Hand-over note: brake for hoist motors

I visited a builder of crane hoist motors. They need a fail-safe electromagnetic brake for the non-drive end: it stops the shaft and holds the load whenever the current is off, including a mains failure. It comes as a kit with a new rear end shield for the motor. They take 3,000 a year.

**Braking.** At least 17.5 Nm with hot linings, right up to the point where the brake is due for readjustment. The shaft runs at 3,000 rpm. A fitter must be able to soften the stop by at least a fifth, and to take up wear, with the brake on the motor. Linings should allow at least 3 mm of wear in total.

**Supply.** 99 V DC from the motor's own rectifier, 55 W at most from cold. It must release with a hot coil and the voltage 10% low.

**Room.** It sits under the fan cowl in a dusty, sometimes damp crane hall. Limits are 190 mm across and 135 mm long, leaving out the cable, and 7.5 kg.

**Motor side.** The frame takes a 130 mm spigot, 4 mm deep, and has four M5 tie rods, evenly spaced on a 138 mm circle. The shaft has a bearing shoulder 5 mm outside the frame's end face, then a 25 mm journal 15 mm long, then a 24 mm stub 40 mm long with an 8 x 7 x 32 key to DIN 6885 and an M8 thread in its end.

**Other connections.**
- The repair shop exchanges the braking unit as a whole, on three M6 screws evenly spaced on a 112 mm circle.
- The shaft's rotation must be carried through to a fan. Its driver has two opposite dogs, 6 mm wide and 6 mm long, that engage the rim of a 32 mm round end.
- Some hoists get a hand release later, so leave provision for one.
- The unit needs its own earth connection.

**Design reasoning**

**What has to be squeezed, and how hard**

The brake must clamp without current, so springs make the force and a coil takes it away. I count on a friction coefficient of 0.35 for a hot phenolic lining. The three M6 screws on 112 mm limit the lining from outside, since whatever stands round them needs room. A ring of 96 x 76 mm fits within and has a mean radius of 43 mm.

A disc rubbed on one face would need 17.5 / (0.35 x 0.043) = 1,163 N. With two faces the same torque takes 581 N. The coil must overcome this force across a worn gap, and I estimate its hot pull there at about 980 N. The single face loses. I choose a disc that slides on a toothed hub and is clamped between a fixed plate and a moving armature.

Seven springs of 1.3 mm wire, 8 mm outside with 11 active coils, have a rate of 8.8 N/mm. Compressed by 10.5 mm, each gives 92 N, together 646 N. That makes 2 x 0.35 x 646 x 0.043 = 19.4 Nm. When wear has opened the gap from 0.3 to 0.7 mm, 621 N and 18.7 Nm are left. The lining's pressure is 646 N on 2,702 mm², or 0.24 MPa.

**Pulling the armature off**

The magnet is a pot: a ring groove for the coil between an inner and an outer pole. The coil has 2,700 turns of 0.28 mm wire and 198 ohm, so it draws 0.5 A and 49.5 W cold. The copper takes 166 mm² of a window of about 290 mm², which is close winding.

Inside 34.5 mm radius, the inner pole faces the armature with about 1,700 mm² after the spring bores. The armature is 7 mm thick, so at that radius the flux has 2π x 34.5 x 7 = 1,517 mm² to spread through. At 5 mm it would have 1,084 mm², far less than the pole. The housing is ferritic ductile iron and the armature low-carbon steel, since both carry the flux.

At a gap of 0.7 mm and a coil at 125 °C, the estimated 980 N stands against 639 N with the springs at their hardest setting. At 1.0 mm, hot and with 10% less voltage, I estimate only about 450 N against 621 N, and the brake would not release. So the gap is reset well before that.

**Two adjustments with the brake in place**

*Wear.* Shims under the magnet would mean taking it off the motor. Instead the magnet stands on three hollow sleeves, threaded M10 x 1 into the housing, with the fixing screws running through them. The fitter slackens the screws, turns the sleeves by their 12 mm hexagons, and tightens again. A sixth of a turn moves the magnet by 0.17 mm. The sleeves also guide the armature and take its half of the torque, and their heads keep it on the unit when the unit is exchanged.

A screw tightened to 10 Nm pulls with about 10 / (0.2 x 0.006) = 8.3 kN. Under the sleeve's thread only 28 mm² carries this, so the stress is near 300 MPa. Mild steel would yield, and I take tempered 42CrMo4.

*Torque.* Exchanging springs also means dismantling. Four of the springs therefore bear on plungers that come out through the housing's back under a notched ring. Ring and neck screw out together on an M45 x 1.5 thread. After 6 mm the four springs are down to 40 N each, and the torque is about 13 Nm. The other three springs don't change, so the ring cannot take the brake away. A snap ring on the neck stops it there, with three turns of thread still engaged. About 13 Nm would let a full load slip, so the neck has a second groove, 5 mm nearer its head. In brakes for full load the snap ring sits there and stops the ring after 1 mm. The lower groove has a sloped edge, over which the snap ring slides on to the upper one. Twelve dimples under the ring catch the plungers' tips, one every 30°.

I make ring and neck as two pieces, joined by an octagon and retaining compound. The ring can then be cut from 5 mm plate and hardened, and the neck turned from tube. One piece would have no joint, but would be turned from 70 mm bar.

**Along the shaft**

A sealed 6205 bearing fits the 25 mm journal and keeps its grease from the linings. The hub has 34 teeth of module 1.25. The worst torque is with the ring fully in (664 N) and a friction coefficient of 0.40: 2 x 0.40 x 664 x 0.043 = 23 Nm. On the key that is 23 / 0.012 = 1,917 N, over 21 x 3 mm in the hub, or 30 MPa.

An extension 32 mm in diameter runs through the neck's 38 mm bore and carries the fan's dogs. One M8 screw clamps extension, hub and bearing ring against the shaft's shoulder.

**How the pieces are made at 3,000 a year**

End shield and housing are sand cast, with draft and rounded edges, and machined where they fit. The shield's spigot and bearing seat are turned in one chucking, so they run true to each other. The rotor carrier is die cast in aluminium and broached, so its bore goes right through. Hub, extension, neck and sleeves are turned from bar or tube. Friction plate, armature and torque ring start as laser-cut blanks. Plungers are cold headed, springs coiled and the coil former injection moulded. The linings are pressed, bonded on, and then faced on the finished rotor, which makes both sides parallel.

Bearing, circlip, snap ring, screws, washers, key, wire, resin, cable and grommet are bought.

**Putting it together**

1. Wind and tape the coil, splice its cable and test it on the bench.
2. Lay it in the housing, draw the cable out, fit grommet and cable tie, and pour the resin.
3. Fit the earth screw. Screw in ring and neck, and push the snap ring on from the pole side, for full load into the upper groove. Check it by turning the ring out from fully in: it stops after one turn, or after more than four with the lower groove.
4. Drop in plungers and springs, lay on the armature and screw in the sleeves, which hold it.
5. Press the bearing into the shield from the motor side and fit the circlip. Mount the shield.
6. Add friction plate, key, hub, rotor and extension.
7. Lower the magnet over the extension, fit the three screws, set the gap and tighten the hub screw.

**Against the brief**

- Torque of 17.5 Nm up to readjustment: not shown yet. I calculate 18.7 Nm at 0.7 mm, but only 17.6 Nm with a full-load brake's ring turned out, which leaves nothing for the springs' tolerance. If friction fell to 0.30, 16.0 Nm would be left even with the ring at its rated setting, and 17.5 Nm would take 678 N. Before release the hot friction has to be measured, and springs and magnet worked out anew with both tolerances.
- Softening by a fifth: met for lighter loads, from 19.4 to about 13 Nm, a third, but missed for full load. With the snap ring in the upper groove, 621 - 35 = 586 N or 17.6 Nm are left at the worn gap, which softens by only 6%. A fifth there takes 17.5 / 0.8 = 21.9 Nm with the ring in, or 727 N, and the coil's pull may be only 723 N. Does the buyer need the fifth there too? Then a stronger magnet has to be worked out, which the model doesn't have.
- Adjustment on the motor: met for both.
- Wear of 3 mm: met. The sleeves lower the magnet by 3.5 mm, and the carrier's web then still clears plate and armature by 0.75 mm if both linings wear alike.
- Speed of 3,000 rpm: the rim runs at 15 m/s, which stresses the aluminium by under 1 MPa. Heating in repeated stops is to be tested, once the heat per stop and per hour is worked out; for that the buyer must give the inertia and the stops per hour.
- Power of 55 W: met, 49.5 W cold.
- Release when hot and 10% low: to be tested. At 0.8 mm about 680 N would stand against 633 N, but my pull figures may be some 10% high, and 618 N would not release it. So the gap is reset at 0.7 mm, where I estimate 680 + 115 = 795 N against 639 N, and 795 / 1.1 = 723 N would still do. That means more frequent adjusting.
- Size: met, 172 mm over the lugs (limit 190) and 120 mm long (limit 135).
- Mass: met, about 6.5 kg (limit 7.5).
- Motor, fan and M6 connections: met, with a spigot of 130 x 4 mm, M5 threads on 138 mm, M6 on 112 mm, and slots 6.5 mm wide and 7 mm deep for the fan's dogs.
- Hand release: provided for, with two 5 mm holes through the housing on 119 mm centres and open slots in the armature. The lever is not designed.
- Earth: met, an M4 screw on a flat of the housing.
- Dust and damp: to be tested. Resin and grommet seal the coil, but the friction space is open. If dust or rust gets at the linings, it needs a cover band, which isn't drawn.

I accept some weak spots. A new brake stops harder than it needs to, because I keep force in hand for wear; the ring can soften it. The tie-rod holes leave only 1.5 mm to the spigot's edge. Only its three screws locate the friction plate. If the bond between ring and neck fails, the ring gets a little play, but the neck's head still holds it against the springs and the octagon still turns the neck. Brakes for full and for lighter loads look alike from outside, and only the ring's travel tells them apart. That one I don't accept, since a mix-up could let a full load slip. Before release each kind needs a lasting mark on the housing, which the model doesn't have yet.

design.py (build123d, millimetres) builds the pieces and their assembly, and ends with product, the parts list, where each made piece names the folder of its shop programs. Its other words: bodies: what moves as one, the first standing still; joins: how the copies of a body hold; joints: a tree, each at 0 in the pose drawn; after: joints that move first; holds_by: the pair that keeps a setting, or hand, or load; flexible: thin and springy; stops: copies that meet at the end of a range; followers: pushed along until they touch; springs: their two ends; cables: drawn only; order: each copy with the way it comes from, and how far; show: about six seconds of the product at work; hosted: borne by the machine named in part_of; part_of: the larger machine; in_place: wound, tied or threaded where it sits; yearly: how many are made in a year; spec: the ratings, loads, sizes and flows of such a product.

FILE: design.py
"""Spring-applied DC disc brake on a motor end shield: 17.5 Nm up to the wear limit, 99 V DC, 50 W.

Seven springs of 92 N clamp the rotor between armature and friction plate; the coil pulls the armature off.
Ring and neck screw out of the housing as one, and so slacken the four inner springs, until the snap ring stops them.
The motor's shaft runs through bearing and hub into the extension, carries the key and takes the hub screw.
Rectifier, varistor and fuse belong to the motor, whose earth lead goes under the earth screw and whose cowl covers the brake.
"""
from math import acos, cos, degrees, pi, radians, sin, sqrt, tan

from build123d import *


UP = (Align.CENTER, Align.CENTER, Align.MIN)
DOWN = (Align.CENTER, Align.CENTER, Align.MAX)
edge = 0.5  # chamfer on turned edges
cast_draft, floor_round = 2, 2  # on both sand castings

# Fixing screws
screw_r, screw_d, screw_clear, screw_length = 56, 6, 6.6, 60
screw_angles = (90, 210, 330)
screw_head, screw_key = 10, 5
washer_d, washer_bore, washer_t = 9.9, 6.1, 1.6

# End shield
shield_h, shield_r, shield_top_r, shoulder_round = 33, 75, 72, 1
lugs, lug_r, lug_top, lug_tip, lug_root, lug_round = 8, 86, 14, 14, 23, 1
spot_r, spot_d, spot_depth = 79.5, 6, 1.5
spigot_d, spigot_h = 130, 4  # to suit the motor's frame, which differs by make
hollow_r, nave_r, ceiling = 60, 35, 23
pad_d, pad_z, screw_thread, screw_hole = 16, 10, 15, 18  # the fixing screws go deeper as the linings wear
rod_r, rod_d, rod_thread, rod_hole = 69, 5, 10, 13  # the motor's four M5 tie rods
rod_angles = (45, 135, 225, 315)
bearing_bore, bearing_d, bearing_w, seal_bore, seal_d = 25, 52, 15, 33.6, 44  # sealed ball bearing 6205-2RS
nave_z, bearing_z, lip_d, well_d, well_z = 1, 9, 46.4, 58, 26.5
clip_d, clip_t, clip_groove, clip_back, clip_tip, clip_gap = 55, 2, 2.15, 4.7, 2.6, 14  # circlip DIN 472 52 x 2
eye_r, eye_angles, eye_d, eye_hole = 24, (64, 116), 6.4, 2.5  # its eyes

# Friction pack
plate_d, plate_bore, plate_t = 142, 60, 2
lining_d, lining_bore, lining_t, lining_play = 96, 76, 3, 0.3
carrier_t, web_t, collar_d, collar_h, collar_lead = 4, 5, 53, 12, 2
grip_d, grip_h = 51.5, 5  # the collar's end is turned true for the chuck
armature_d, armature_bore, armature_t = 129, 48, 7
guide_play, release_slot = 0.3, 7
air_gap = 0.3  # set anew with the sleeves when wear has made it 0.7

# Magnet housing, heights from the pole faces
housing_r, housing_h, housing_draft, housing_round = 64.5, 36, 1.5, 0.8
boss_r, boss_h = 34.5, 7
ledge_x, ledge_y, ledge_z = 54.5, -18, 16
seat_z, seat_draft, seat_x, seat_round, back_seat_y, back_seat_w = 31.5, 18, 43.5, 8, 48, 21
spotface_d, spotface_z = 11, 30  # flat seats for the washers
recess_angle, recess_r, recess_end, recess_round, recess_draft = -53, 54.5, 1.5, 3, 4
panel_depth, panel_draft, panel_r, panel_w, panel_span, panel_angles = 1, 20, 48.5, 10, 40, (51, 129)
front_panel, front_panel_y, small_panel, small_panel_at = (34, 12), -45.5, 10.5, (-44.5, 3)
release_x, release_d, pin_y, pin_d = 59.5, 5, 12, 3.5  # holes for a hand release
cable_angle, cable_z, cable_hole = 243, 10, 8
pocket_r, pocket_w, pocket_depth, pocket_round = 59, 26, 22, 5.5  # room for the coil's splices, open to groove and pole face
earth_angle, earth_r, earth_z, earth_flat_w, earth_thread, earth_hole = 120, 62.5, 12, 10, 8, 10
earth_screw, earth_pitch, earth_washer = (4, 6, 7, 3), 0.7, (8, 4.3, 0.5)
pole_bore, groove_in, groove_out, groove_depth = 47, 34.5, 49, 28
land_d, land_z, land_h = 42.4, 23, 3  # the land in the bore that stops the snap ring
inner_r, inner_angles, inner_depth = 29, (0, 90, 180, 270), 33  # inner springs
outer_r, outer_angles, spring_bore = 55, (30, 150, 270), 8.4  # outer springs

# Springs, plungers and adjusting sleeves
spring_d, spring_wire, spring_coils, spring_free, spring_fitted = 8, 1.3, 11, 34.5, 24
plunger_d, plunger_hole, plunger_head_d, plunger_head_h, plunger_crown = 5, 5.2, 8.2, 2.5, 8  # guided at stem and head
sleeve_d, sleeve_pitch, sleeve_bore, sleeve_length, sleeve_thread = 10, 1, 6.4, 33, 16
sleeve_af, sleeve_head = 12, 5
sleeve_clear, sleeve_clear_depth, sleeve_tap, sleeve_hole = 10.6, 5, 21, 23.5

# Neck and torque ring, heights from the ring's underside
neck_d, neck_bore, neck_head = 52, 38, 2  # thickness of the head
drive_af, drive_d, drive_round, ring_play = 46, 49, 2, 0.3  # the octagon by which the ring turns the neck
stem_d, neck_pitch, stem_core, stem_length, stem_tap, relief_d, relief_w = 45, 1.5, 43.4, 13, 14.5, 42.7, 3  # M45 x 1.5 in the housing
tail_d, tail_end, snap_d, snap_b, snap_t, snap_gap, snap_groove = 42, 4, 40.5, 2.3, 1.5, 4, 1.6  # snap ring SW 42
ring_d, ring_t, ring_set = 70, 5, 41
ring_in, ring_out = 0.5, 6  # its travel from the rated setting
full_out = 1  # its travel outward in brakes for full load, which have the snap ring in the neck's upper groove
notches, notch_w, notch_r, notch_round = 4, 8, 30.5, 1
dimples, dimple_ball, detent = 12, 20, 0.25  # shallow round detents under the ring

# Hub, heights from its foot
foot_d, foot_h = 33, 1  # the foot stands on the bearing's inner ring, clear of its seal
module, teeth, pressure_angle, backlash, teeth_h, lead_d, lead_h = 1.25, 34, 20, 0.2, 25, 40, 4
shaft_d, keyway_r = 24, 15.3  # for a motor shaft of 24 with a key to DIN 6885
key_w, key_h, key_length, shaft_keyway = 8, 7, 32, 4
puller_r, puller_angles, puller_d, puller_pitch, puller_thread, puller_hole = 16, (90, 270), 4, 0.7, 10, 13  # two M4 holes for a puller
pitch_r, hub_h = module * teeth / 2, foot_h + teeth_h

# Hub extension
extension_d, extension_h, cup_d, cup_depth, slot_w, slot_depth = 32, 70, 23.5, 9, 6.5, 7
shaft_depth, hub_screw_hole, key_slot_w, key_slot_depth = 16, 9, 8.1, 8  # it sits on the shaft's end and over the end of the key
hub_screw = (8, 65, 13, 6)  # thread, length, head and key
hub_washer = (13, 8.4, 0.8)  # outside, bore and thickness

# Coil, heights from the former's underside, x toward the cable
former_h, former_wall, former_play, former_draft, former_r = 27, 1.2, 0.2, 0.5, 48.3
lower_flange, upper_flange, flange_taper = 1.7, 1.3, 0.3
channel_w, channel_depth, lead_wire = 1.5, 0.6, 0.3  # the start lead runs in a channel outside the lower flange, clear of the layers
tape_t, potting_sink = 0.3, 0.5
splice_d, splice_bore, splice_length, splice_z, splice_angle, shrink_d, shrink_overlap = 2.2, 1.4, 7, 5.5, 9, 3, 3
winding_r, splice_r = former_r - tape_t, former_r + shrink_d / 2
barrel_r = groove_in + former_play + former_wall + former_h * tan(radians(former_draft)) / 2

# Heat-resistant cable 2 x 1 mm2, its sheath cast into the potting
cable_d, core_d, core_apart, sheath_r = 6, 2.2, 1.5, 53.5
tie_w, tie_t, tie_head = 2.5, 1, 4  # a cable tie behind the pocket's wall takes a pull on the cable
grommet_d, grommet_length, grommet_lip_d, grommet_lip = 8.4, housing_r - pocket_r, 9.5, 2.5
ferrule_d, ferrule_mouth, ferrule_length, ferrule_tube_d, ferrule_bore, ferrule_tube = 3.5, 3, 6, 1.7, 1.4, 6
cable_bend, cable_sweep, cable_droop = 20, 80, 10  # the arc out of the grommet keeps a radius of three diameters
cable_run = [(2, -95, 48.5), (25, -94, 35.5), (45.5, -85, 25), (64, -68.5, 17.5), (80, -44, 15), (88.5, -10, 18),
             (87.5, 24, 14), (73.5, 57, 5), (40, 85, 3), (0, 94, 3), (-38, 85, 3), (-67, 65, 3), (-85.5, 40.5, 3), (-96, 9, 3),
             (-97.5, -24, 3), (-92.5, -54, 3), (-82.5, -76, 3)]
ferrule_places, ferrule_angle = [(-76, -88), (-71, -85)], -48

# Heights in the assembly
rotor_z = shield_h + plate_t + lining_t
armature_z = rotor_z + carrier_t + lining_t
spring_z = armature_z + armature_t
pole_z = spring_z + air_gap
coil_z = groove_depth - former_h
boss_z = housing_h + boss_h
ring_z = pole_z + boss_z + ring_in
hub_z = bearing_z + bearing_w
extension_z = hub_z + hub_h
cup_z = extension_z + extension_h - cup_depth
outer_depth = spring_fitted - air_gap
flare = (ceiling - spigot_h) * tan(radians(cast_draft))
snap_depth = boss_z + ring_in - land_z + ring_out
tail_length = snap_depth + tail_end
plunger_length = ring_z + detent - spring_z - spring_fitted
plunger_rise = inner_depth - outer_depth - plunger_head_h


def polar(r, angle):
    return r * cos(radians(angle)), r * sin(radians(angle))


def around(r, angles, z=0):
    return [(*polar(r, a), z) for a in angles]


def tube(outer_d, inner_d, height):
    with BuildPart() as part:
        with BuildSketch():
            Circle(outer_d / 2)
            Circle(inner_d / 2, mode=Mode.SUBTRACT)
        extrude(amount=height)
    return part.part


def turned(points):
    """A solid of revolution with the outline (radius, z)."""
    with BuildPart() as part:
        with BuildSketch(Plane.XZ):
            Polygon(*points, align=None)
        revolve(axis=Axis.Z)
    return part.part


def drilled(d, depth):
    """A blind hole that rises from z = 0 and ends in the point of a 140 degree drill."""
    return turned([(0, 0), (d / 2, 0), (d / 2, depth), (0, depth + d / 2 * tan(radians(20)))])


def pockets(outlines, floor, top, angle, radius):
    """Cast pockets that widen upward from their floor."""
    found = []
    for outline in outlines.faces():
        with BuildPart() as part:
            with BuildSketch(Plane.XY.offset(floor)):
                add(outline)
            extrude(amount=top - floor)
            draft(part.faces().filter_by(Plane.XY, reverse=True), Plane.XY.offset(floor), -angle)
            fillet(part.edges().group_by(Axis.Z)[0], radius)
        found.append(part.part)
    return found


def flanks(root_r, tip_r, thicker, steps):
    """Points along the rising and the falling involute flank of every tooth."""
    base_r = pitch_r * cos(radians(pressure_angle))

    def involute(r):
        roll = acos(min(base_r / r, 1))
        return tan(roll) - roll

    radii = [root_r + (tip_r - root_r) * k / steps for k in range(steps + 1)]
    half = [(r, degrees((pi * module / 2 + thicker) / (2 * pitch_r) + involute(pitch_r) - involute(r))) for r in radii]
    return [[polar(r, 360 * k / teeth + side * a) for r, a in half[::-side]] for k in range(teeth) for side in (-1, 1)]


def toothed(root_r, tip_r, thicker):
    sides = flanks(root_r, tip_r, thicker, 2)
    with BuildSketch() as sketch:
        with BuildLine():
            for side, following in zip(sides, sides[1:] + sides[:1]):
                ThreePointArc(*side)
                RadiusArc(side[-1], following[0], -Vector(side[-1]).length)
        make_face()
    return sketch.sketch


hub_spline = (pitch_r - 1.25 * module, pitch_r + module, -backlash)
rotor_spline = (pitch_r - 0.6 * module, pitch_r + 1.25 * module, 0)


def shield_casting():
    """The end shield from its flange up, before any hole is cut."""
    with BuildPart() as part:
        with BuildSketch(Plane.XY.offset(spigot_h)):
            with PolarLocations(0, lugs):
                Polygon((shield_r - 3, -lug_root / 2), (lug_r, -lug_tip / 2), (lug_r, lug_tip / 2), (shield_r - 3, lug_root / 2), align=None)
            fillet([v for v in vertices() if Vector(v).length > lug_r], lug_round * 1.5)
        extrude(amount=lug_top - spigot_h, taper=cast_draft)
        fillet(part.edges().group_by(Axis.Z)[-1].filter_by(lambda e: Vector(e.center().X, e.center().Y).length > shield_r), lug_round)
        with Locations((0, 0, spigot_h)):
            Cone(shield_r, shield_top_r, shield_h - spigot_h, align=UP)
        fillet(part.edges(Select.NEW).filter_by_position(Axis.Z, spigot_h + 1, shield_h), floor_round)
        fillet(part.edges().sort_by(Axis.Z)[-1], shoulder_round)
        with BuildPart(mode=Mode.SUBTRACT) as hollow:
            add(turned([(nave_r - flare, spigot_h), (hollow_r + flare, spigot_h), (hollow_r, ceiling), (nave_r, ceiling)]))
            with Locations(*around(screw_r, screw_angles, pad_z)):
                Cone(pad_d / 2 - 1, pad_d / 2, ceiling - pad_z, align=UP, mode=Mode.SUBTRACT)
            fillet(hollow.edges().group_by(Axis.Z)[-1], floor_round)
        with Locations(*around(spot_r, (0, 180), lug_top)):
            Cone(0, spot_d / 2, spot_depth, align=DOWN, mode=Mode.SUBTRACT)
    return part.part


def make_shield():
    mouth_r, seat = hollow_r + flare, bearing_d / 2
    with BuildPart() as part:
        add(shield_casting())
        add(turned([(mouth_r, 0), (spigot_d / 2 - edge, 0), (spigot_d / 2, edge), (spigot_d / 2, spigot_h), (mouth_r, spigot_h)]))
        with Locations((0, 0, nave_z)):
            Cylinder(nave_r - flare, spigot_h - nave_z, align=UP)
        add(turned([(0, nave_z), (seat + edge, nave_z), (seat, nave_z + edge), (seat, hub_z), (lip_d / 2, hub_z),
                    (lip_d / 2, well_z), (well_d / 2, well_z), (well_d / 2, shield_h), (0, shield_h)]), mode=Mode.SUBTRACT)
        with Locations((0, 0, bearing_z)):
            Cylinder(clip_d / 2, clip_groove, align=DOWN, mode=Mode.SUBTRACT)
        with Locations(*around(screw_r, screw_angles, shield_h)):
            add(drilled(screw_d, screw_hole), rotation=(180, 0, 0), mode=Mode.SUBTRACT)
        with Locations(*around(rod_r, rod_angles, spigot_h)):
            add(drilled(rod_d, rod_hole), mode=Mode.SUBTRACT)
    return part.part


def housing_casting():
    """The magnet housing from the pole faces up, before any hole is cut."""
    far = 2 * housing_r
    with BuildSketch() as ledges:
        with Locations((ledge_x, ledge_y)):
            RectangleRounded(far, far, recess_round, align=(Align.MIN, Align.MIN))
        mirror(about=Plane.YZ)
    with BuildSketch() as seats:
        with Locations((seat_x, ledge_y)):
            RectangleRounded(far, far, seat_round, align=(Align.MIN, Align.MAX))
        mirror(about=Plane.YZ)
        with Locations((0, back_seat_y + housing_r / 2)):
            SlotOverall(housing_r, back_seat_w, rotation=90)
    with BuildSketch() as recess:
        with Locations(Rot(Z=recess_angle) * Pos(recess_r, recess_end)):
            RectangleRounded(far, far, recess_round, align=(Align.MIN, Align.MAX))
    with BuildSketch() as panels:
        for angle in panel_angles:
            with BuildLine():
                CenterArc((0, 0), panel_r, angle - panel_span / 2, panel_span)
            trace(line_width=panel_w)
        with Locations(small_panel_at):
            Rectangle(small_panel, small_panel)
        fillet(vertices(), 2)
        with Locations((0, front_panel_y)):
            RectangleRounded(*front_panel, 5)
    with BuildPart() as part:
        with BuildSketch():
            Circle(housing_r)
        extrude(amount=housing_h, taper=housing_draft)
        add(pockets(seats, seat_z, housing_h, seat_draft, floor_round), mode=Mode.SUBTRACT)
        add(pockets(ledges, ledge_z, housing_h, cast_draft, floor_round), mode=Mode.SUBTRACT)
        add(pockets(recess, ledge_z, housing_h, recess_draft, floor_round), mode=Mode.SUBTRACT)
        fillet(part.edges().group_by(Axis.Z)[-1], housing_round)
        add(pockets(panels, housing_h - panel_depth, housing_h, panel_draft, panel_depth / 2), mode=Mode.SUBTRACT)
        with BuildSketch(Plane.XY.offset(housing_h)):
            Circle(boss_r)
        extrude(amount=boss_h, taper=cast_draft)
        fillet(part.edges().filter_by(GeomType.CIRCLE).filter_by(lambda e: abs(e.radius - boss_r) < 0.01), floor_round)
    return part.part


release_holes = [(side * release_x, 0) for side in (1, -1)]
pin_holes = [(side * release_x, pin_y) for side in (1, -1)]
cable_exit = Rot(Z=cable_angle) * Pos(housing_r, 0, cable_z) * Rot(Y=90)  # its z points out of the housing
earth_seat = Rot(Z=earth_angle) * Pos(earth_r, 0, earth_z) * Rot(Y=90)
in_groove = Rot(Z=cable_angle) * Pos(Z=coil_z)


def coil_room():
    """The coil's groove with the pocket for the splices."""
    with BuildPart() as part:
        add(tube(2 * groove_out, 2 * groove_in, groove_depth))
        with BuildSketch():
            with Locations(Rot(Z=cable_angle) * Pos(pocket_r, 0)):
                RectangleRounded(pocket_r - barrel_r, pocket_w, pocket_round, align=(Align.MAX, Align.CENTER))
        extrude(amount=pocket_depth)
    return part.part


def make_housing():
    with BuildPart() as part:
        add(housing_casting())
        Cylinder(land_d / 2, boss_z, align=UP, mode=Mode.SUBTRACT)
        Cylinder(pole_bore / 2, land_z, align=UP, mode=Mode.SUBTRACT)
        with Locations((0, 0, boss_z)):
            Cylinder(stem_core / 2, boss_z - land_z - land_h, align=DOWN, mode=Mode.SUBTRACT)
            Cylinder(stem_d / 2, stem_tap, align=DOWN, mode=Mode.SUBTRACT)
        add(coil_room(), mode=Mode.SUBTRACT)
        with Locations(*around(inner_r, inner_angles)):
            add(drilled(spring_bore, inner_depth), mode=Mode.SUBTRACT)
            Cylinder(plunger_hole / 2, boss_z, align=UP, mode=Mode.SUBTRACT)
        with Locations(*around(outer_r, outer_angles)):
            Cylinder(spring_bore / 2, outer_depth, align=UP, mode=Mode.SUBTRACT)
        with Locations(*around(screw_r, screw_angles)):
            Cylinder(sleeve_clear / 2, sleeve_clear_depth, align=UP, mode=Mode.SUBTRACT)
            add(drilled(sleeve_d, sleeve_hole), mode=Mode.SUBTRACT)
            Cylinder(screw_clear / 2, boss_z, align=UP, mode=Mode.SUBTRACT)
            with Locations((0, 0, spotface_z)):
                Cylinder(spotface_d / 2, boss_h, align=UP, mode=Mode.SUBTRACT)
        for places, d in ((release_holes, release_d), (pin_holes, pin_d)):
            with Locations(*places):
                Cylinder(d / 2, ledge_z, align=UP, mode=Mode.SUBTRACT)
        with Locations(cable_exit):
            Cylinder(cable_hole / 2, housing_r - pocket_r, align=DOWN, mode=Mode.SUBTRACT)
        with Locations(earth_seat):
            Box(earth_flat_w, housing_r, housing_r - earth_r, align=UP, mode=Mode.SUBTRACT)
            add(drilled(earth_screw[0], earth_hole), rotation=(180, 0, 0), mode=Mode.SUBTRACT)
    return part.part


def make_neck():
    bore, tail, stem, relief, drive, head = (d / 2 for d in (neck_bore, tail_d, stem_d, relief_d, drive_d, neck_d))
    drive_h = ring_t - neck_head
    with BuildPart() as part:
        add(turned([(bore, -tail_length), (tail - edge, -tail_length), (tail, edge - tail_length), (tail, -stem_length), (stem, stem - tail - stem_length),
                    (stem, -relief_w), (relief, -relief_w), (relief, 0), (drive, 0), (drive, drive_h), (head, drive_h),
                    (head, ring_t), (bore + 1, ring_t), (bore, ring_t - 1)]))
        with Locations((0, 0, -snap_depth - snap_groove), (0, 0, ring_out - full_out - snap_depth - snap_groove)):
            add(tube(tail_d, snap_d, snap_groove), mode=Mode.SUBTRACT)
        # The lower groove's sloped edge lets the snap ring slide on to the upper one
        add(turned([(snap_d / 2, -snap_depth), (tail, -snap_depth), (tail, tail - snap_d / 2 - snap_depth)]), mode=Mode.SUBTRACT)
        with BuildSketch():
            Circle(head)
            RegularPolygon(drive_af / 2, 8, major_radius=False, rotation=22.5, mode=Mode.SUBTRACT)
        extrude(amount=drive_h, mode=Mode.SUBTRACT)
    return part.part


def make_snap_ring():
    with BuildPart() as part:
        add(tube(snap_d + 2 * snap_b, snap_d, snap_t))
        Box(snap_gap, snap_d, snap_t, align=(Align.CENTER, Align.MIN, Align.MIN), mode=Mode.SUBTRACT)
    return part.part


dimple_angles = [360 * k / dimples - ring_set for k in range(dimples)]


def ring_outline():
    with BuildSketch() as sketch:
        Circle(ring_d / 2)
        with PolarLocations(notch_r, notches):
            Rectangle(notch_w, notch_w, align=(Align.MIN, Align.CENTER), mode=Mode.SUBTRACT)
        fillet([v for v in vertices() if abs(v.X * v.Y) > 1], notch_round)
        RegularPolygon((drive_af + ring_play) / 2, 8, major_radius=False, rotation=22.5, mode=Mode.SUBTRACT)
        fillet(vertices(Select.LAST), drive_round)
    return sketch.sketch


def make_ring():
    with BuildPart() as part:
        extrude(ring_outline(), amount=ring_t)
        with Locations((0, 0, ring_t)):
            Cylinder((neck_d + ring_play) / 2, neck_head, align=DOWN, mode=Mode.SUBTRACT)
        with Locations(*around(inner_r, dimple_angles, detent - dimple_ball / 2)):
            Sphere(dimple_ball / 2, arc_size1=60, align=None, mode=Mode.SUBTRACT)
    return part.part


def make_plunger():
    stem = plunger_d / 2
    shoulder = plunger_length - plunger_crown + sqrt(plunger_crown ** 2 - stem ** 2)
    with BuildPart() as part:
        with BuildSketch(Plane.XZ):
            with BuildLine():
                Polyline((0, plunger_length), (0, 0), (stem, 0), (stem, shoulder))
                RadiusArc((stem, shoulder), (0, plunger_length), -plunger_crown)
            make_face()
        revolve(axis=Axis.Z)
        Cylinder(plunger_head_d / 2, plunger_head_h, align=UP)
        fillet(part.edges().filter_by(GeomType.CIRCLE).filter_by_position(Axis.Z, 0, plunger_head_h), 0.3)
    return part.part


def make_spring():
    return tube(spring_d, spring_d - 2 * spring_wire, spring_fitted)


def make_sleeve():
    with BuildPart() as part:
        with BuildSketch():
            RegularPolygon(sleeve_af / 2, 6, major_radius=False)
        extrude(amount=sleeve_head)
        flat, corner = sleeve_af / 2, sleeve_af / 2 + 1
        add(turned([(0, 0), (flat, 0), (corner, 1), (corner, sleeve_head - 1), (flat, sleeve_head), (0, sleeve_head)]), mode=Mode.INTERSECT)
        Cylinder(sleeve_d / 2, sleeve_length, align=UP)
        chamfer(part.edges().sort_by(Axis.Z)[-1], sleeve_pitch * 0.7)
        Cylinder(sleeve_bore / 2, sleeve_length, align=UP, mode=Mode.SUBTRACT)
    return part.part


def armature_outline(guide_w):
    with BuildSketch() as sketch:
        Circle(armature_d / 2)
        for angles, r, width in ((screw_angles, screw_r - guide_play, guide_w), ((0, 180), release_x, release_slot)):
            for angle in angles:
                with Locations(polar(r + width, angle)):
                    SlotCenterToCenter(2 * width, width, rotation=angle, mode=Mode.SUBTRACT)
        fillet([v for v in vertices() if Vector(v).length > armature_d / 2 - 0.1], 1)
        Circle(armature_bore / 2, mode=Mode.SUBTRACT)
    return sketch.sketch


def make_armature():
    with BuildPart() as part:
        extrude(armature_outline(sleeve_d + guide_play), amount=armature_t)
    return part.part


def make_plate():
    with BuildPart() as part:
        add(tube(plate_d, plate_bore, plate_t))
        with Locations(*around(screw_r, screw_angles)):
            Hole(screw_clear / 2)
    return part.part

def carrier_casting(bore_r, stock):
    """The rotor carrier with a plain bore, and with stock on the lands for the linings."""
    step, land, rim, collar = (web_t - carrier_t) / 2, lining_bore / 2 - lining_play, lining_d / 2, collar_d / 2
    foot, top = carrier_t + step - collar_h, carrier_t + step
    with BuildPart() as part:
        add(turned([(bore_r, foot), (collar - 0.5, foot), (collar, -step), (land, -step), (land, -stock), (rim, -stock),
                    (rim, carrier_t + stock), (land, carrier_t + stock), (land, top), (bore_r, top)]))
        fillet(part.edges().filter_by(GeomType.CIRCLE).filter_by(lambda e: abs(e.radius - collar) < 0.01), 1.5)
    return part.part


def make_carrier():
    bore = rotor_spline[0]
    with BuildPart() as part:
        add(carrier_casting(pitch_r / 2, 0))
        with Locations((0, 0, (carrier_t + web_t) / 2 - collar_h)):
            add(tube(collar_d, grip_d, grip_h), mode=Mode.SUBTRACT)
            Cone(bore + collar_lead, bore - 1, collar_lead + 1, align=UP, mode=Mode.SUBTRACT)
        extrude(toothed(*rotor_spline), amount=collar_h, both=True, mode=Mode.SUBTRACT)
    return part.part


def make_lining():
    return tube(lining_d, lining_bore, lining_t)

def make_hub():
    shaft, tip = shaft_d / 2, hub_spline[1]
    with BuildPart() as part:
        Cylinder(foot_d / 2, foot_h, align=UP)
        with BuildSketch(Plane.XY.offset(foot_h)):
            add(toothed(*hub_spline))
        extrude(amount=teeth_h)
        add(turned([(lead_d / 2, hub_h), (2 * tip - lead_d / 2, hub_h - 2 * lead_h), (2 * tip, hub_h)]), mode=Mode.SUBTRACT)
        add(turned([(0, 0), (shaft + edge, 0), (shaft, edge), (shaft, hub_h - edge), (shaft + edge, hub_h), (0, hub_h)]), mode=Mode.SUBTRACT)
        Box(keyway_r, key_w, hub_h, align=(Align.MIN, Align.CENTER, Align.MIN), mode=Mode.SUBTRACT)
        with Locations(*around(puller_r, puller_angles, hub_h)):
            add(drilled(puller_d, puller_hole), rotation=(180, 0, 0), mode=Mode.SUBTRACT)
    return part.part


def make_extension():
    rim, cup, shaft, hole, top = extension_d / 2, cup_d / 2, shaft_d / 2, hub_screw_hole / 2, extension_h
    with BuildPart() as part:
        add(turned([(shaft + edge, 0), (rim - edge, 0), (rim, edge), (rim, top - edge), (rim - edge, top), (cup + edge, top), (cup, top - edge),
                    (cup, top - cup_depth), (hole, top - cup_depth), (hole, shaft_depth), (shaft, shaft_depth), (shaft, edge)]))
        Box(2 * extension_d, key_slot_w, key_slot_depth, align=UP, mode=Mode.SUBTRACT)
        with Locations((0, 0, top)):
            Box(2 * extension_d, slot_w, slot_depth, align=DOWN, mode=Mode.SUBTRACT)
    return part.part


def winding_room(rim):
    """The room between the former's flanges, out to the radius rim."""
    taper, floor, top = flange_taper * (rim - barrel_r) / (former_r - barrel_r), lower_flange, former_h - upper_flange
    with BuildPart() as part:
        add(turned([(barrel_r, floor), (rim, floor - taper), (rim, top + taper), (barrel_r, top)]))
        fillet(part.edges().filter_by(GeomType.CIRCLE).group_by(SortBy.RADIUS)[0], former_wall / 2)
    return part.part


start_hole = Rot(Z=-splice_angle) * Pos(barrel_r + channel_w, 0)
splice_places = [Rot(Z=side * splice_angle) * Pos(splice_r, 0, splice_z) for side in (-1, 1)]


def make_former():
    bore = groove_in + former_play
    with BuildPart() as part:
        add(turned([(bore + former_h * tan(radians(former_draft)), 0), (former_r, 0), (former_r, former_h), (bore, former_h)]))
        add(winding_room(former_r), mode=Mode.SUBTRACT)
        with Locations(start_hole):
            Cylinder(channel_w / 2, lower_flange, align=UP, mode=Mode.SUBTRACT)
            Box(former_r - barrel_r, channel_w, channel_depth, align=(Align.MIN, Align.CENTER, Align.MIN), mode=Mode.SUBTRACT)
    return part.part


def make_winding():
    """The layers of wire as one ring, with the start lead, the finish lead and their folded, tinned ends"""
    start_r, start_z, finish_z = barrel_r + channel_w, channel_depth / 2, splice_z - shrink_overlap - lead_wire
    start = [(start_r, lower_flange + 1), (start_r, start_z), (splice_r, start_z), (splice_r, splice_z + 1)]
    finish = [(winding_r - 1, finish_z), (splice_r, finish_z), (splice_r, splice_z + 1)]
    with BuildPart() as part:
        add(winding_room(winding_r))
        for side, points in ((-1, start), (1, finish)):
            with BuildLine(Plane.XZ.rotated((0, 0, side * splice_angle))) as lead:
                FilletPolyline(*points, radius=lead_wire)
            with BuildSketch(lead.line ^ 0):
                Circle(lead_wire / 2)
            sweep()
        with Locations(*splice_places):
            Cylinder(splice_bore / 2 - 0.02, splice_length / 2, align=UP)
    return part.part


def make_tape():
    """Five laps round the winding; the finish lead comes out between them"""
    with BuildPart() as part:
        add(winding_room(former_r))
        add(make_winding(), mode=Mode.SUBTRACT)
    return part.part


def make_splice():
    return tube(splice_d, splice_bore, splice_length)


def make_splice_cover():
    with BuildPart() as part:
        with Locations((0, 0, -shrink_overlap)):
            add(tube(shrink_d, splice_d, splice_length + 2 * shrink_overlap))
    return part.part


tie_place = cable_exit * Pos(Z=pocket_r - housing_r - tie_w)


def make_tie():
    with BuildPart() as part:
        add(tube(cable_d + 2 * tie_t, cable_d, tie_w))
        with Locations((cable_d / 2 + tie_t / 2, 0)):
            Box(tie_head, tie_head, tie_w, align=(Align.MIN, Align.CENTER, Align.MIN))
    return part.part


def make_potting():
    with BuildPart() as part:
        add(coil_room())
        split(bisect_by=Plane.XY.offset(potting_sink))
        with Locations(cable_exit):
            Cylinder(cable_d / 2, housing_r - sheath_r, align=DOWN, mode=Mode.SUBTRACT)
        add(tie_place * make_tie(), mode=Mode.SUBTRACT)
        with Locations(*[in_groove * place * Pos(Z=-shrink_overlap) for place in splice_places]):
            Cylinder(shrink_d / 2, splice_length + 2 * shrink_overlap, align=UP, mode=Mode.SUBTRACT)
        for piece in (make_former(), winding_room(former_r), make_winding()):
            add(in_groove * piece, mode=Mode.SUBTRACT)
    return part.part


def make_grommet():
    """At its free size; hole and cable squeeze its wall by a sixth."""
    bore, body, lip = cable_d / 2, grommet_d / 2, grommet_lip_d / 2
    return turned([(bore, -grommet_length), (body, -grommet_length), (body, 0), (lip, 0), (lip - 1, grommet_lip), (bore, grommet_lip)])


def make_ferrule_collar():
    with BuildPart() as part:
        Cylinder(ferrule_d / 2, ferrule_length, align=UP)
        fillet(part.edges().sort_by(Axis.Z)[-1], 0.8)
        Cylinder(ferrule_mouth / 2, ferrule_length - 2, align=UP, mode=Mode.SUBTRACT)
        Cylinder(ferrule_tube_d / 2, ferrule_length, align=UP, mode=Mode.SUBTRACT)
    return part.part


def make_ferrule_tube():
    with BuildPart() as part:
        with Locations((0, 0, ferrule_length - 2)):
            add(tube(ferrule_tube_d, ferrule_bore, ferrule_tube + 2))
    return part.part


def make_screw(d, length, head_d, key):
    """Socket cap screw to ISO 4762."""
    with BuildPart() as part:
        Cylinder(head_d / 2, d, align=UP)
        Cylinder(d / 2, length, align=DOWN)
        chamfer([part.edges().sort_by(Axis.Z)[k] for k in (0, -1)], d / 10)
        with BuildSketch(Plane.XY.offset(d)):
            RegularPolygon(key / 2, 6, major_radius=False)
        extrude(amount=-0.55 * d, mode=Mode.SUBTRACT)
    return part.part


def make_washer(outer_d, bore, thickness):
    """A lock washer pressed flat, without its split, ribs or teeth"""
    return tube(outer_d, bore, thickness)


def make_key():
    with BuildPart() as part:
        with BuildSketch(Plane.YZ.offset(shaft_d / 2 - shaft_keyway)):
            SlotOverall(key_length, key_w, rotation=90)
        extrude(amount=key_h)
    return part.part


def make_circlip():
    with BuildPart() as part:
        with BuildSketch():
            Circle(clip_d / 2)
            with Locations((0, (clip_back - clip_tip) / 2)):
                Circle((clip_d - clip_back - clip_tip) / 2, mode=Mode.SUBTRACT)
            with Locations(*around(eye_r, eye_angles)):
                Circle(eye_d / 2)
                Circle(eye_hole / 2, mode=Mode.SUBTRACT)
            Rectangle(clip_gap, clip_d, align=(Align.CENTER, Align.MIN), mode=Mode.SUBTRACT)
        extrude(amount=clip_t)
    return part.part


def make_bearing_inner():
    return tube(seal_bore, bearing_bore, bearing_w)


def make_bearing_outer():
    """The outer ring, with balls and seals as one band"""
    with BuildPart() as part:
        add(tube(bearing_d, seal_d, bearing_w))
        with Locations((0, 0, 0.3)):
            add(tube(seal_d, seal_bore, bearing_w - 0.6))
    return part.part


at_poles = Pos(Z=pole_z)
at_coil, at_ring = at_poles * in_groove, Pos(Z=ring_z) * Rot(Z=ring_set)
ferrules = [Pos(x, y, ferrule_d / 2) * Rot(Z=ferrule_angle) * Rot(Y=90) for x, y in ferrule_places]
bend_end = at_poles * cable_exit * Rot(Z=-cable_droop) * Pos(Y=cable_bend) * Rot(X=-cable_sweep) * Pos(Y=-cable_bend)
inner_feet, outer_feet = around(inner_r, inner_angles, spring_z), around(outer_r, outer_angles, spring_z)


def along(place, distance):
    """A point of a cable on the z axis of place."""
    return ["frame", list((place * Pos(Z=distance)).position), list(place.z_axis.direction)]


def run(offset):
    """The cable's loop from the grommet round the brake, offset to one side."""
    ends = (at_poles * cable_exit, bend_end)
    points = [*(end.position for end in ends), *map(Vector, cable_run), ferrules[0].position]
    ways = [*(end.z_axis.direction for end in ends), *((after - before).normalized() for before, after in zip(points[1:], points[3:]))]
    return [["frame", list(p + Vector(-w.Y, w.X).normalized() * offset), list(w)] for p, w in zip(points, ways)]


def core(k, colour):
    """From its splice over a loop in the pocket into the sheath, and on to its ferrule."""
    side, splice = 2 * k - 1, at_coil * splice_places[k]
    bend = at_poles * Rot(Z=cable_angle) * Pos(sheath_r - core_d, side * core_apart, cable_z + cable_d) * Rot(Y=180)
    sheath = at_poles * cable_exit * Pos(Y=side * core_apart)
    return {"d": core_d, "finish": f"{colour} plastic", "through": [
        along(splice, splice_length), along(splice, splice_length + shrink_overlap), along(bend, 0), along(sheath, pocket_r - housing_r - tie_w),
        *run(side * core_apart), along(ferrules[k], ferrule_length - 2)]}


if __name__ == "__main__":
    lining, spring, plunger, sleeve = make_lining(), make_spring(), make_plunger(), make_sleeve()
    screw, washer = make_screw(screw_d, screw_length, screw_head, screw_key), make_washer(washer_d, washer_bore, washer_t)
    splice, cover, collar, pin = make_splice(), make_splice_cover(), make_ferrule_collar(), make_ferrule_tube()
    assembly = Compound(children=[
        Location() * make_shield(),  # End shield-1
        Pos(Z=bearing_z) * make_bearing_outer(),  # Bearing outer ring-1
        Pos(Z=bearing_z) * make_bearing_inner(),  # Bearing inner ring-1
        Pos(Z=bearing_z - clip_t) * make_circlip(),  # Circlip-1
        Pos(Z=shield_h) * make_plate(),  # Friction plate-1
        Pos(Z=hub_z) * make_hub(),  # Hub-1
        Pos(Z=extension_z) * make_extension(),  # Hub extension-1
        Pos(Z=cup_z) * make_washer(*hub_washer),  # Hub washer-1
        Pos(Z=cup_z + hub_washer[2]) * make_screw(*hub_screw),  # Hub screw-1
        Pos(Z=hub_z + foot_h + key_length / 2) * make_key(),  # Key-1
        Pos(Z=rotor_z) * make_carrier(),  # Rotor carrier-1
        Pos(Z=rotor_z) * Rot(X=180) * lining,  # Lining-1
        Pos(Z=rotor_z + carrier_t) * lining,  # Lining-2
        Pos(Z=armature_z) * make_armature(),  # Armature-1
        at_poles * make_housing(),  # Magnet housing-1
        at_coil * make_former(),  # Coil former-1
        at_coil * make_winding(),  # Coil winding-1
        at_coil * make_tape(),  # Coil tape-1
        *[at_coil * place * splice for place in splice_places],  # Coil terminal
        *[at_coil * place * cover for place in splice_places],  # Terminal sleeve
        at_poles * tie_place * make_tie(),  # Cable tie-1
        at_poles * make_potting(),  # Potting-1
        at_poles * cable_exit * make_grommet(),  # Grommet-1
        at_poles * earth_seat * make_washer(*earth_washer),  # Earth washer-1
        at_poles * earth_seat * Pos(Z=earth_washer[2]) * make_screw(*earth_screw),  # Earth screw-1
        at_ring * make_neck(),  # Threaded neck-1
        at_ring * make_ring(),  # Torque ring-1
        at_ring * Pos(Z=-snap_depth - snap_t) * make_snap_ring(),  # Snap ring-1
        *[Pos(foot) * Pos(Z=spring_fitted) * plunger for foot in inner_feet],  # Plunger
        *[Pos(foot) * spring for foot in inner_feet + outer_feet],  # Spring
        *[Rot(Z=a) * Pos(screw_r, 0, shield_h + plate_t) * sleeve for a in screw_angles],  # Adjusting sleeve
        *[Pos(p) * washer for p in around(screw_r, screw_angles, pole_z + spotface_z)],  # Spring washer
        *[Pos(p) * screw for p in around(screw_r, screw_angles, pole_z + spotface_z + washer_t)],  # Fixing screw
        *[place * collar for place in ferrules],  # Ferrule collar
        *[place * pin for place in ferrules],  # Ferrule tube
    ])


def copies(name, count):
    return [f"{name}-{k + 1}" for k in range(count)]


def thread(male, d, pitch, start, end, at=(0, 0)):
    return {"male": male, "d": d, "pitch": pitch, "from": [*at, start], "to": [*at, end]}


ABOVE, BELOW, OUTWARD, BEHIND = [0, 0, 1], [0, 0, -1], [*polar(1, cable_angle), 0], [*polar(1, earth_angle), 0]
AXIS = {"at": [0, 0, 0], "axis": ABOVE}
EARTH_THREAD = {"male": False, "d": earth_screw[0], "pitch": earth_pitch,
                "from": [*polar(earth_r, earth_angle), earth_z], "to": [*polar(earth_r - earth_thread, earth_angle), earth_z]}
ring_turn = 360 / neck_pitch  # degrees a millimetre
PAINT, FERRULE, BEARING = "#3c3f3d paint", "insulated wire-end ferrule 1 mm2 x 6", "ball bearing 6205-2RS, sealed on both sides"

product = {
    "name": "Spring-applied electromagnetic brake",
    "yearly": 3000,
    "part_of": "crane hoist motor",
    "pieces": {
        "End shield": {"folder": "end_shield", "material": "cast iron", "finish": PAINT,
                       "threads": [thread(False, screw_d, 1, shield_h, shield_h - screw_thread, polar(screw_r, a)) for a in screw_angles]},
        "Magnet housing": {"folder": "housing", "material": "ductile iron", "finish": PAINT,  # fully ferritic EN-GJS-400-15, for the flux
                           "threads": [thread(False, stem_d, neck_pitch, boss_z, boss_z - stem_tap), EARTH_THREAD,
                                       *[thread(False, sleeve_d, sleeve_pitch, sleeve_clear_depth, sleeve_tap, polar(screw_r, a)) for a in screw_angles]]},
        "Friction plate": {"folder": "friction_plate", "material": "stainless steel 430", "finish": "stainless steel"},
        "Hub": {"folder": "hub", "material": "steel C45", "finish": "zinc steel"},
        "Hub extension": {"folder": "extension", "material": "steel C45", "finish": "zinc steel"},
        "Rotor carrier": {"folder": "carrier", "material": "aluminium A380", "finish": "aluminium"},
        # Phenolic friction compound with aramid fibre, graphite and barium sulphate; friction on steel 0.40, and 0.35 at least to 250 C
        "Lining": {"folder": "lining", "material": "bakelite", "finish": "#5b4a38 plastic"},
        "Armature": {"folder": "armature", "material": "mild steel S235", "finish": "chrome"},
        "Coil former": {"folder": "former", "material": "PA6-GF30 V0", "finish": "white plastic"},
        "Threaded neck": {"folder": "neck", "material": "mild steel S235", "finish": "zinc steel",
                          "threads": [thread(True, stem_d, neck_pitch, -stem_length, -relief_w)]},
        "Torque ring": {"folder": "ring", "material": "steel C45", "finish": "zinc steel"},
        "Plunger": {"folder": "plunger", "material": "cold-heading steel C10C", "finish": "blackened steel"},
        "Spring": {"folder": "spring", "material": "spring steel", "finish": "blackened steel"},
        "Adjusting sleeve": {"folder": "sleeve", "material": "alloy steel 42CrMo4", "finish": "zinc steel",
                             "threads": [thread(True, sleeve_d, sleeve_pitch, sleeve_length - sleeve_thread, sleeve_length)]},
        "Coil winding": {"bought": "enamelled copper wire 0.28 mm grade 1, coil of 2700 turns, 198 ohm, 99 V DC 50 W", "material": "copper", "finish": "copper", "grams": 400},
        "Coil tape": {"bought": "polyester insulating tape 0.06 mm, class F", "material": "PET", "finish": "#d8b030 plastic", "grams": 3},
        "Coil terminal": {"bought": "tinned copper splice terminal 1 mm2", "material": "copper", "finish": "tin", "grams": 0.1},
        "Terminal sleeve": {"bought": "heat-shrink tube 3.2/1.6, 175 C", "material": "PVDF", "finish": "black plastic", "grams": 0.08},
        "Cable tie": {"bought": "cable tie 2.5 mm, heat stabilised", "material": "PA6", "finish": "black plastic", "grams": 0.1},
        "Potting": {"bought": "epoxy potting resin, class F", "material": "epoxy", "finish": "black plastic", "grams": 30},
        "Grommet": {"bought": "cable grommet for 6 mm cable, hole 8", "material": "rubber EPDM", "finish": "#2440c8 rubber", "grams": 0.5},
        "Ferrule collar": {"bought": FERRULE, "material": "PP", "finish": "#e6c832 plastic", "grams": 0.1},
        "Ferrule tube": {"bought": FERRULE, "material": "copper", "finish": "tin", "grams": 0.06},
        "Bearing outer ring": {"bought": BEARING, "material": "bearing steel 100Cr6", "finish": "steel", "grams": 90},
        "Bearing inner ring": {"bought": BEARING, "material": "bearing steel 100Cr6", "finish": "steel", "grams": 40},
        "Circlip": {"bought": "circlip DIN 472 52x2", "material": "spring steel", "finish": "blackened steel", "grams": 9, "flexible": True},
        "Snap ring": {"bought": "snap ring SW 42 for shafts", "material": "spring steel", "finish": "blackened steel", "grams": 3.5, "flexible": True},
        "Key": {"bought": "parallel key DIN 6885 A 8x7x32", "material": "steel C45", "finish": "steel", "grams": 13, "hosted": True},  # sits in the motor's shaft
        "Fixing screw": {"bought": "ISO4762 M6x60", "finish": "blackened steel"},
        "Spring washer": {"bought": "spring washer DIN 7980 6", "material": "spring steel", "finish": "blackened steel", "grams": 0.6},
        "Hub screw": {"bought": "ISO4762 M8x65", "finish": "blackened steel", "hosted": True},  # goes into the motor's shaft
        "Hub washer": {"bought": "ribbed safety washer 8.4 x 13 x 0.8", "material": "spring steel", "finish": "blackened steel", "grams": 0.5},
        "Earth screw": {"bought": "ISO4762 M4x6", "finish": "zinc steel"},
        "Earth washer": {"bought": "serrated lock washer DIN 6798 A 4.3", "material": "spring steel", "finish": "zinc steel", "grams": 0.1},
    },
    "bodies": {
        "frame": ["End shield-1"],  # with the sleeves locked; turned in, they lower the magnet by up to 3.5 mm as the linings wear
        "armature": ["Armature-1"],
        "hub": ["Hub-1", "Hub extension-1", "Key-1", "Hub screw-1", "Hub washer-1", "Bearing inner ring-1"],
        "rotor": ["Rotor carrier-1", *copies("Lining", 2)],
        "ring": ["Torque ring-1", "Threaded neck-1", "Snap ring-1"],
        "plungers": copies("Plunger", 4),
    },
    "joins": [
        ["Torque ring-1", "Threaded neck-1", "glue"],  # retaining compound takes up the play; the head bears the springs, and the octagon the torque
        ["Bearing outer ring-1", "End shield-1", "press"],  # a transition fit J7, held between lip and circlip
        ["Grommet-1", "Magnet housing-1", "press"],
        ["Hub extension-1", "Hub-1", "rests"],
        ["Hub-1", "Bearing inner ring-1", "rests"],  # the hub screw clamps all three against the shoulder of the motor's shaft
        ["Coil winding-1", "Coil former-1", "linked"],
        ["Coil tape-1", "Coil winding-1", "glue"],
        ["Potting-1", "Magnet housing-1", "glue"],
        ["Potting-1", "Coil former-1", "glue"],
        *[[piece, "Potting-1", "glue"] for piece in (*copies("Terminal sleeve", 2), "Cable tie-1")],
        *[[terminal, "Coil winding-1", "solder"] for terminal in copies("Coil terminal", 2)],
        *[[lining, "Rotor carrier-1", "glue"] for lining in copies("Lining", 2)],
    ],
    "joints": [
        {"name": "release", "type": "slide", "on": "frame", "moves": "armature", **AXIS, "range": [0, air_gap]},  # as set; wear adds to the stroke
        {"name": "shaft", "type": "hinge", "on": "frame", "moves": "hub", **AXIS, "after": {"release": air_gap}},  # the motor's shaft carries the hub
        {"name": "float", "type": "slide", "on": "hub", "moves": "rotor", **AXIS, "range": [0, air_gap], "after": {"release": air_gap}},
        {"name": "torque", "type": "screw", "on": "frame", "moves": "ring", **AXIS, "pitch": neck_pitch,
         "range": [-ring_in * ring_turn, ring_out * ring_turn], "holds_by": ["Plunger-1", "Torque ring-1"]},
        {"name": "preload", "type": "slide", "on": "frame", "moves": "plungers", **AXIS, "range": [-ring_in - detent, plunger_rise]},
    ],
    "stops": [
        {"joint": "release", "at": 0, "between": ["Armature-1", "Lining-2"]},
        {"joint": "release", "at": air_gap, "between": ["Armature-1", "Magnet housing-1"]},
        {"joint": "float", "at": 0, "between": ["Lining-1", "Friction plate-1"]},
        {"joint": "float", "at": air_gap, "between": ["Lining-2", "Armature-1"]},
        {"joint": "torque", "at": -ring_in * ring_turn, "between": ["Torque ring-1", "Magnet housing-1"]},
        {"joint": "torque", "at": ring_out * ring_turn, "between": ["Snap ring-1", "Magnet housing-1"]},
    ],
    "followers": [{"joint": "preload", "between": ["Plunger-1", "Torque ring-1"], "toward": 1}],
    "springs": [{"copy": f"Spring-{k + 1}", "from": ["armature", [x, y, z]], "to": ["plungers" if k < len(inner_feet) else "frame", [x, y, z + spring_fitted]]}
                for k, (x, y, z) in enumerate(inner_feet + outer_feet)],
    "cables": [
        {"d": cable_d, "finish": "#1478be plastic", "through": [along(at_poles * cable_exit, sheath_r - housing_r), *run(0)]},
        core(0, "#6b4038"),
        core(1, "#4a6fb0"),
    ],
    "order": [
        # The cable is spliced, sleeved and tested on the bench; its free end is drawn out through the housing as the coil goes in
        {"group": "coil", "steps": [
            {"put": ["Coil former-1"]},
            {"put": ["Coil winding-1"], "in_place": "wound"},
            {"put": ["Coil tape-1"], "in_place": "wound"},
            {"put": copies("Coil terminal", 2), "from": ABOVE, "travel": 25},
            {"put": copies("Terminal sleeve", 2), "from": ABOVE, "travel": 30}]},
        {"group": "adjuster", "steps": [{"put": ["Threaded neck-1"]}, {"put": ["Torque ring-1"], "from": BELOW, "travel": 40}]},

        {"group": "magnet", "steps": [
            {"put": ["Magnet housing-1"]},
            {"put": ["@coil"], "from": BELOW, "travel": 35},
            {"put": ["Grommet-1"], "from": OUTWARD, "travel": 15},
            {"put": ["Cable tie-1"], "in_place": "tied"},
            {"put": ["Potting-1"], "in_place": "poured"},
            {"put": ["Earth washer-1"], "from": BEHIND, "travel": 10},
            {"put": ["Earth screw-1"], "from": BEHIND, "travel": 15},
            {"put": ["@adjuster"], "from": ABOVE, "travel": 35},
            {"put": ["Snap ring-1"], "from": BELOW, "travel": 25},
            {"put": copies("Plunger", 4), "from": BELOW, "travel": 50},  # wiped with MoS2 paste, as is the neck's thread
            {"put": copies("Spring", 7), "from": BELOW, "travel": 35},
            {"put": ["Armature-1"], "from": BELOW, "travel": 20},
            {"put": copies("Adjusting sleeve", 3), "from": BELOW, "travel": 30}]},
        # The linings are bonded by their roughened backs; then the rotor is faced on both sides, to thickness and parallel
        {"group": "rotor", "steps": [
            {"put": ["Rotor carrier-1"]},
            {"put": ["Lining-1"], "from": BELOW, "travel": 15},
            {"put": ["Lining-2"], "from": ABOVE, "travel": 15}]},
        {"put": ["End shield-1"]},
        {"put": ["Bearing outer ring-1", "Bearing inner ring-1"], "from": BELOW, "travel": 25},
        {"put": ["Circlip-1"], "from": BELOW, "travel": 15},
        {"put": ["Friction plate-1"], "from": ABOVE, "travel": 20},
        # On the motor the key goes into the shaft first and the hub slides over it
        {"group": "hub", "steps": [{"put": ["Hub-1"]}, {"put": ["Key-1"], "from": ABOVE, "travel": 30}]},

        {"put": ["@hub"], "from": ABOVE, "travel": 30},
        {"put": ["@rotor"], "from": ABOVE, "travel": 35},
        {"put": ["Hub extension-1"], "from": ABOVE, "travel": 20},
        {"put": ["@magnet"], "from": ABOVE, "travel": 95},
        {"put": copies("Spring washer", 3), "from": ABOVE, "travel": 20},
        {"put": copies("Fixing screw", 3), "from": ABOVE, "travel": 70},
        {"put": ["Hub washer-1"], "from": ABOVE, "travel": 20},
        {"put": ["Hub screw-1"], "from": ABOVE, "travel": 85},
        {"put": ["Ferrule collar-1", "Ferrule tube-1"], "from": ABOVE, "travel": 10},
        {"put": ["Ferrule collar-2", "Ferrule tube-2"], "from": ABOVE, "travel": 10},
    ],
    "show": [
        {"move": {"release": air_gap, "float": air_gap / 2}, "seconds": 0.5},
        {"move": {"shaft": 1080}, "seconds": 3},
        {"move": {"release": 0, "float": 0}, "seconds": 0.5},
        {"move": {"torque": 360}, "seconds": 1},
        {"move": {"torque": 0}, "seconds": 1},
    ],
    "spec": {
        "volts": 99, "watts": 50, "size": [2 * lug_r, None, extension_z + extension_h], "grams": 6500,
        "mates": [["Magnet housing-1", f"PCD {2 * screw_r}"], ["End shield-1", f"PCD {2 * rod_r}"]],
        "loads": [{"joint": "shaft", "newton_metres": 17.5}],
    },
}
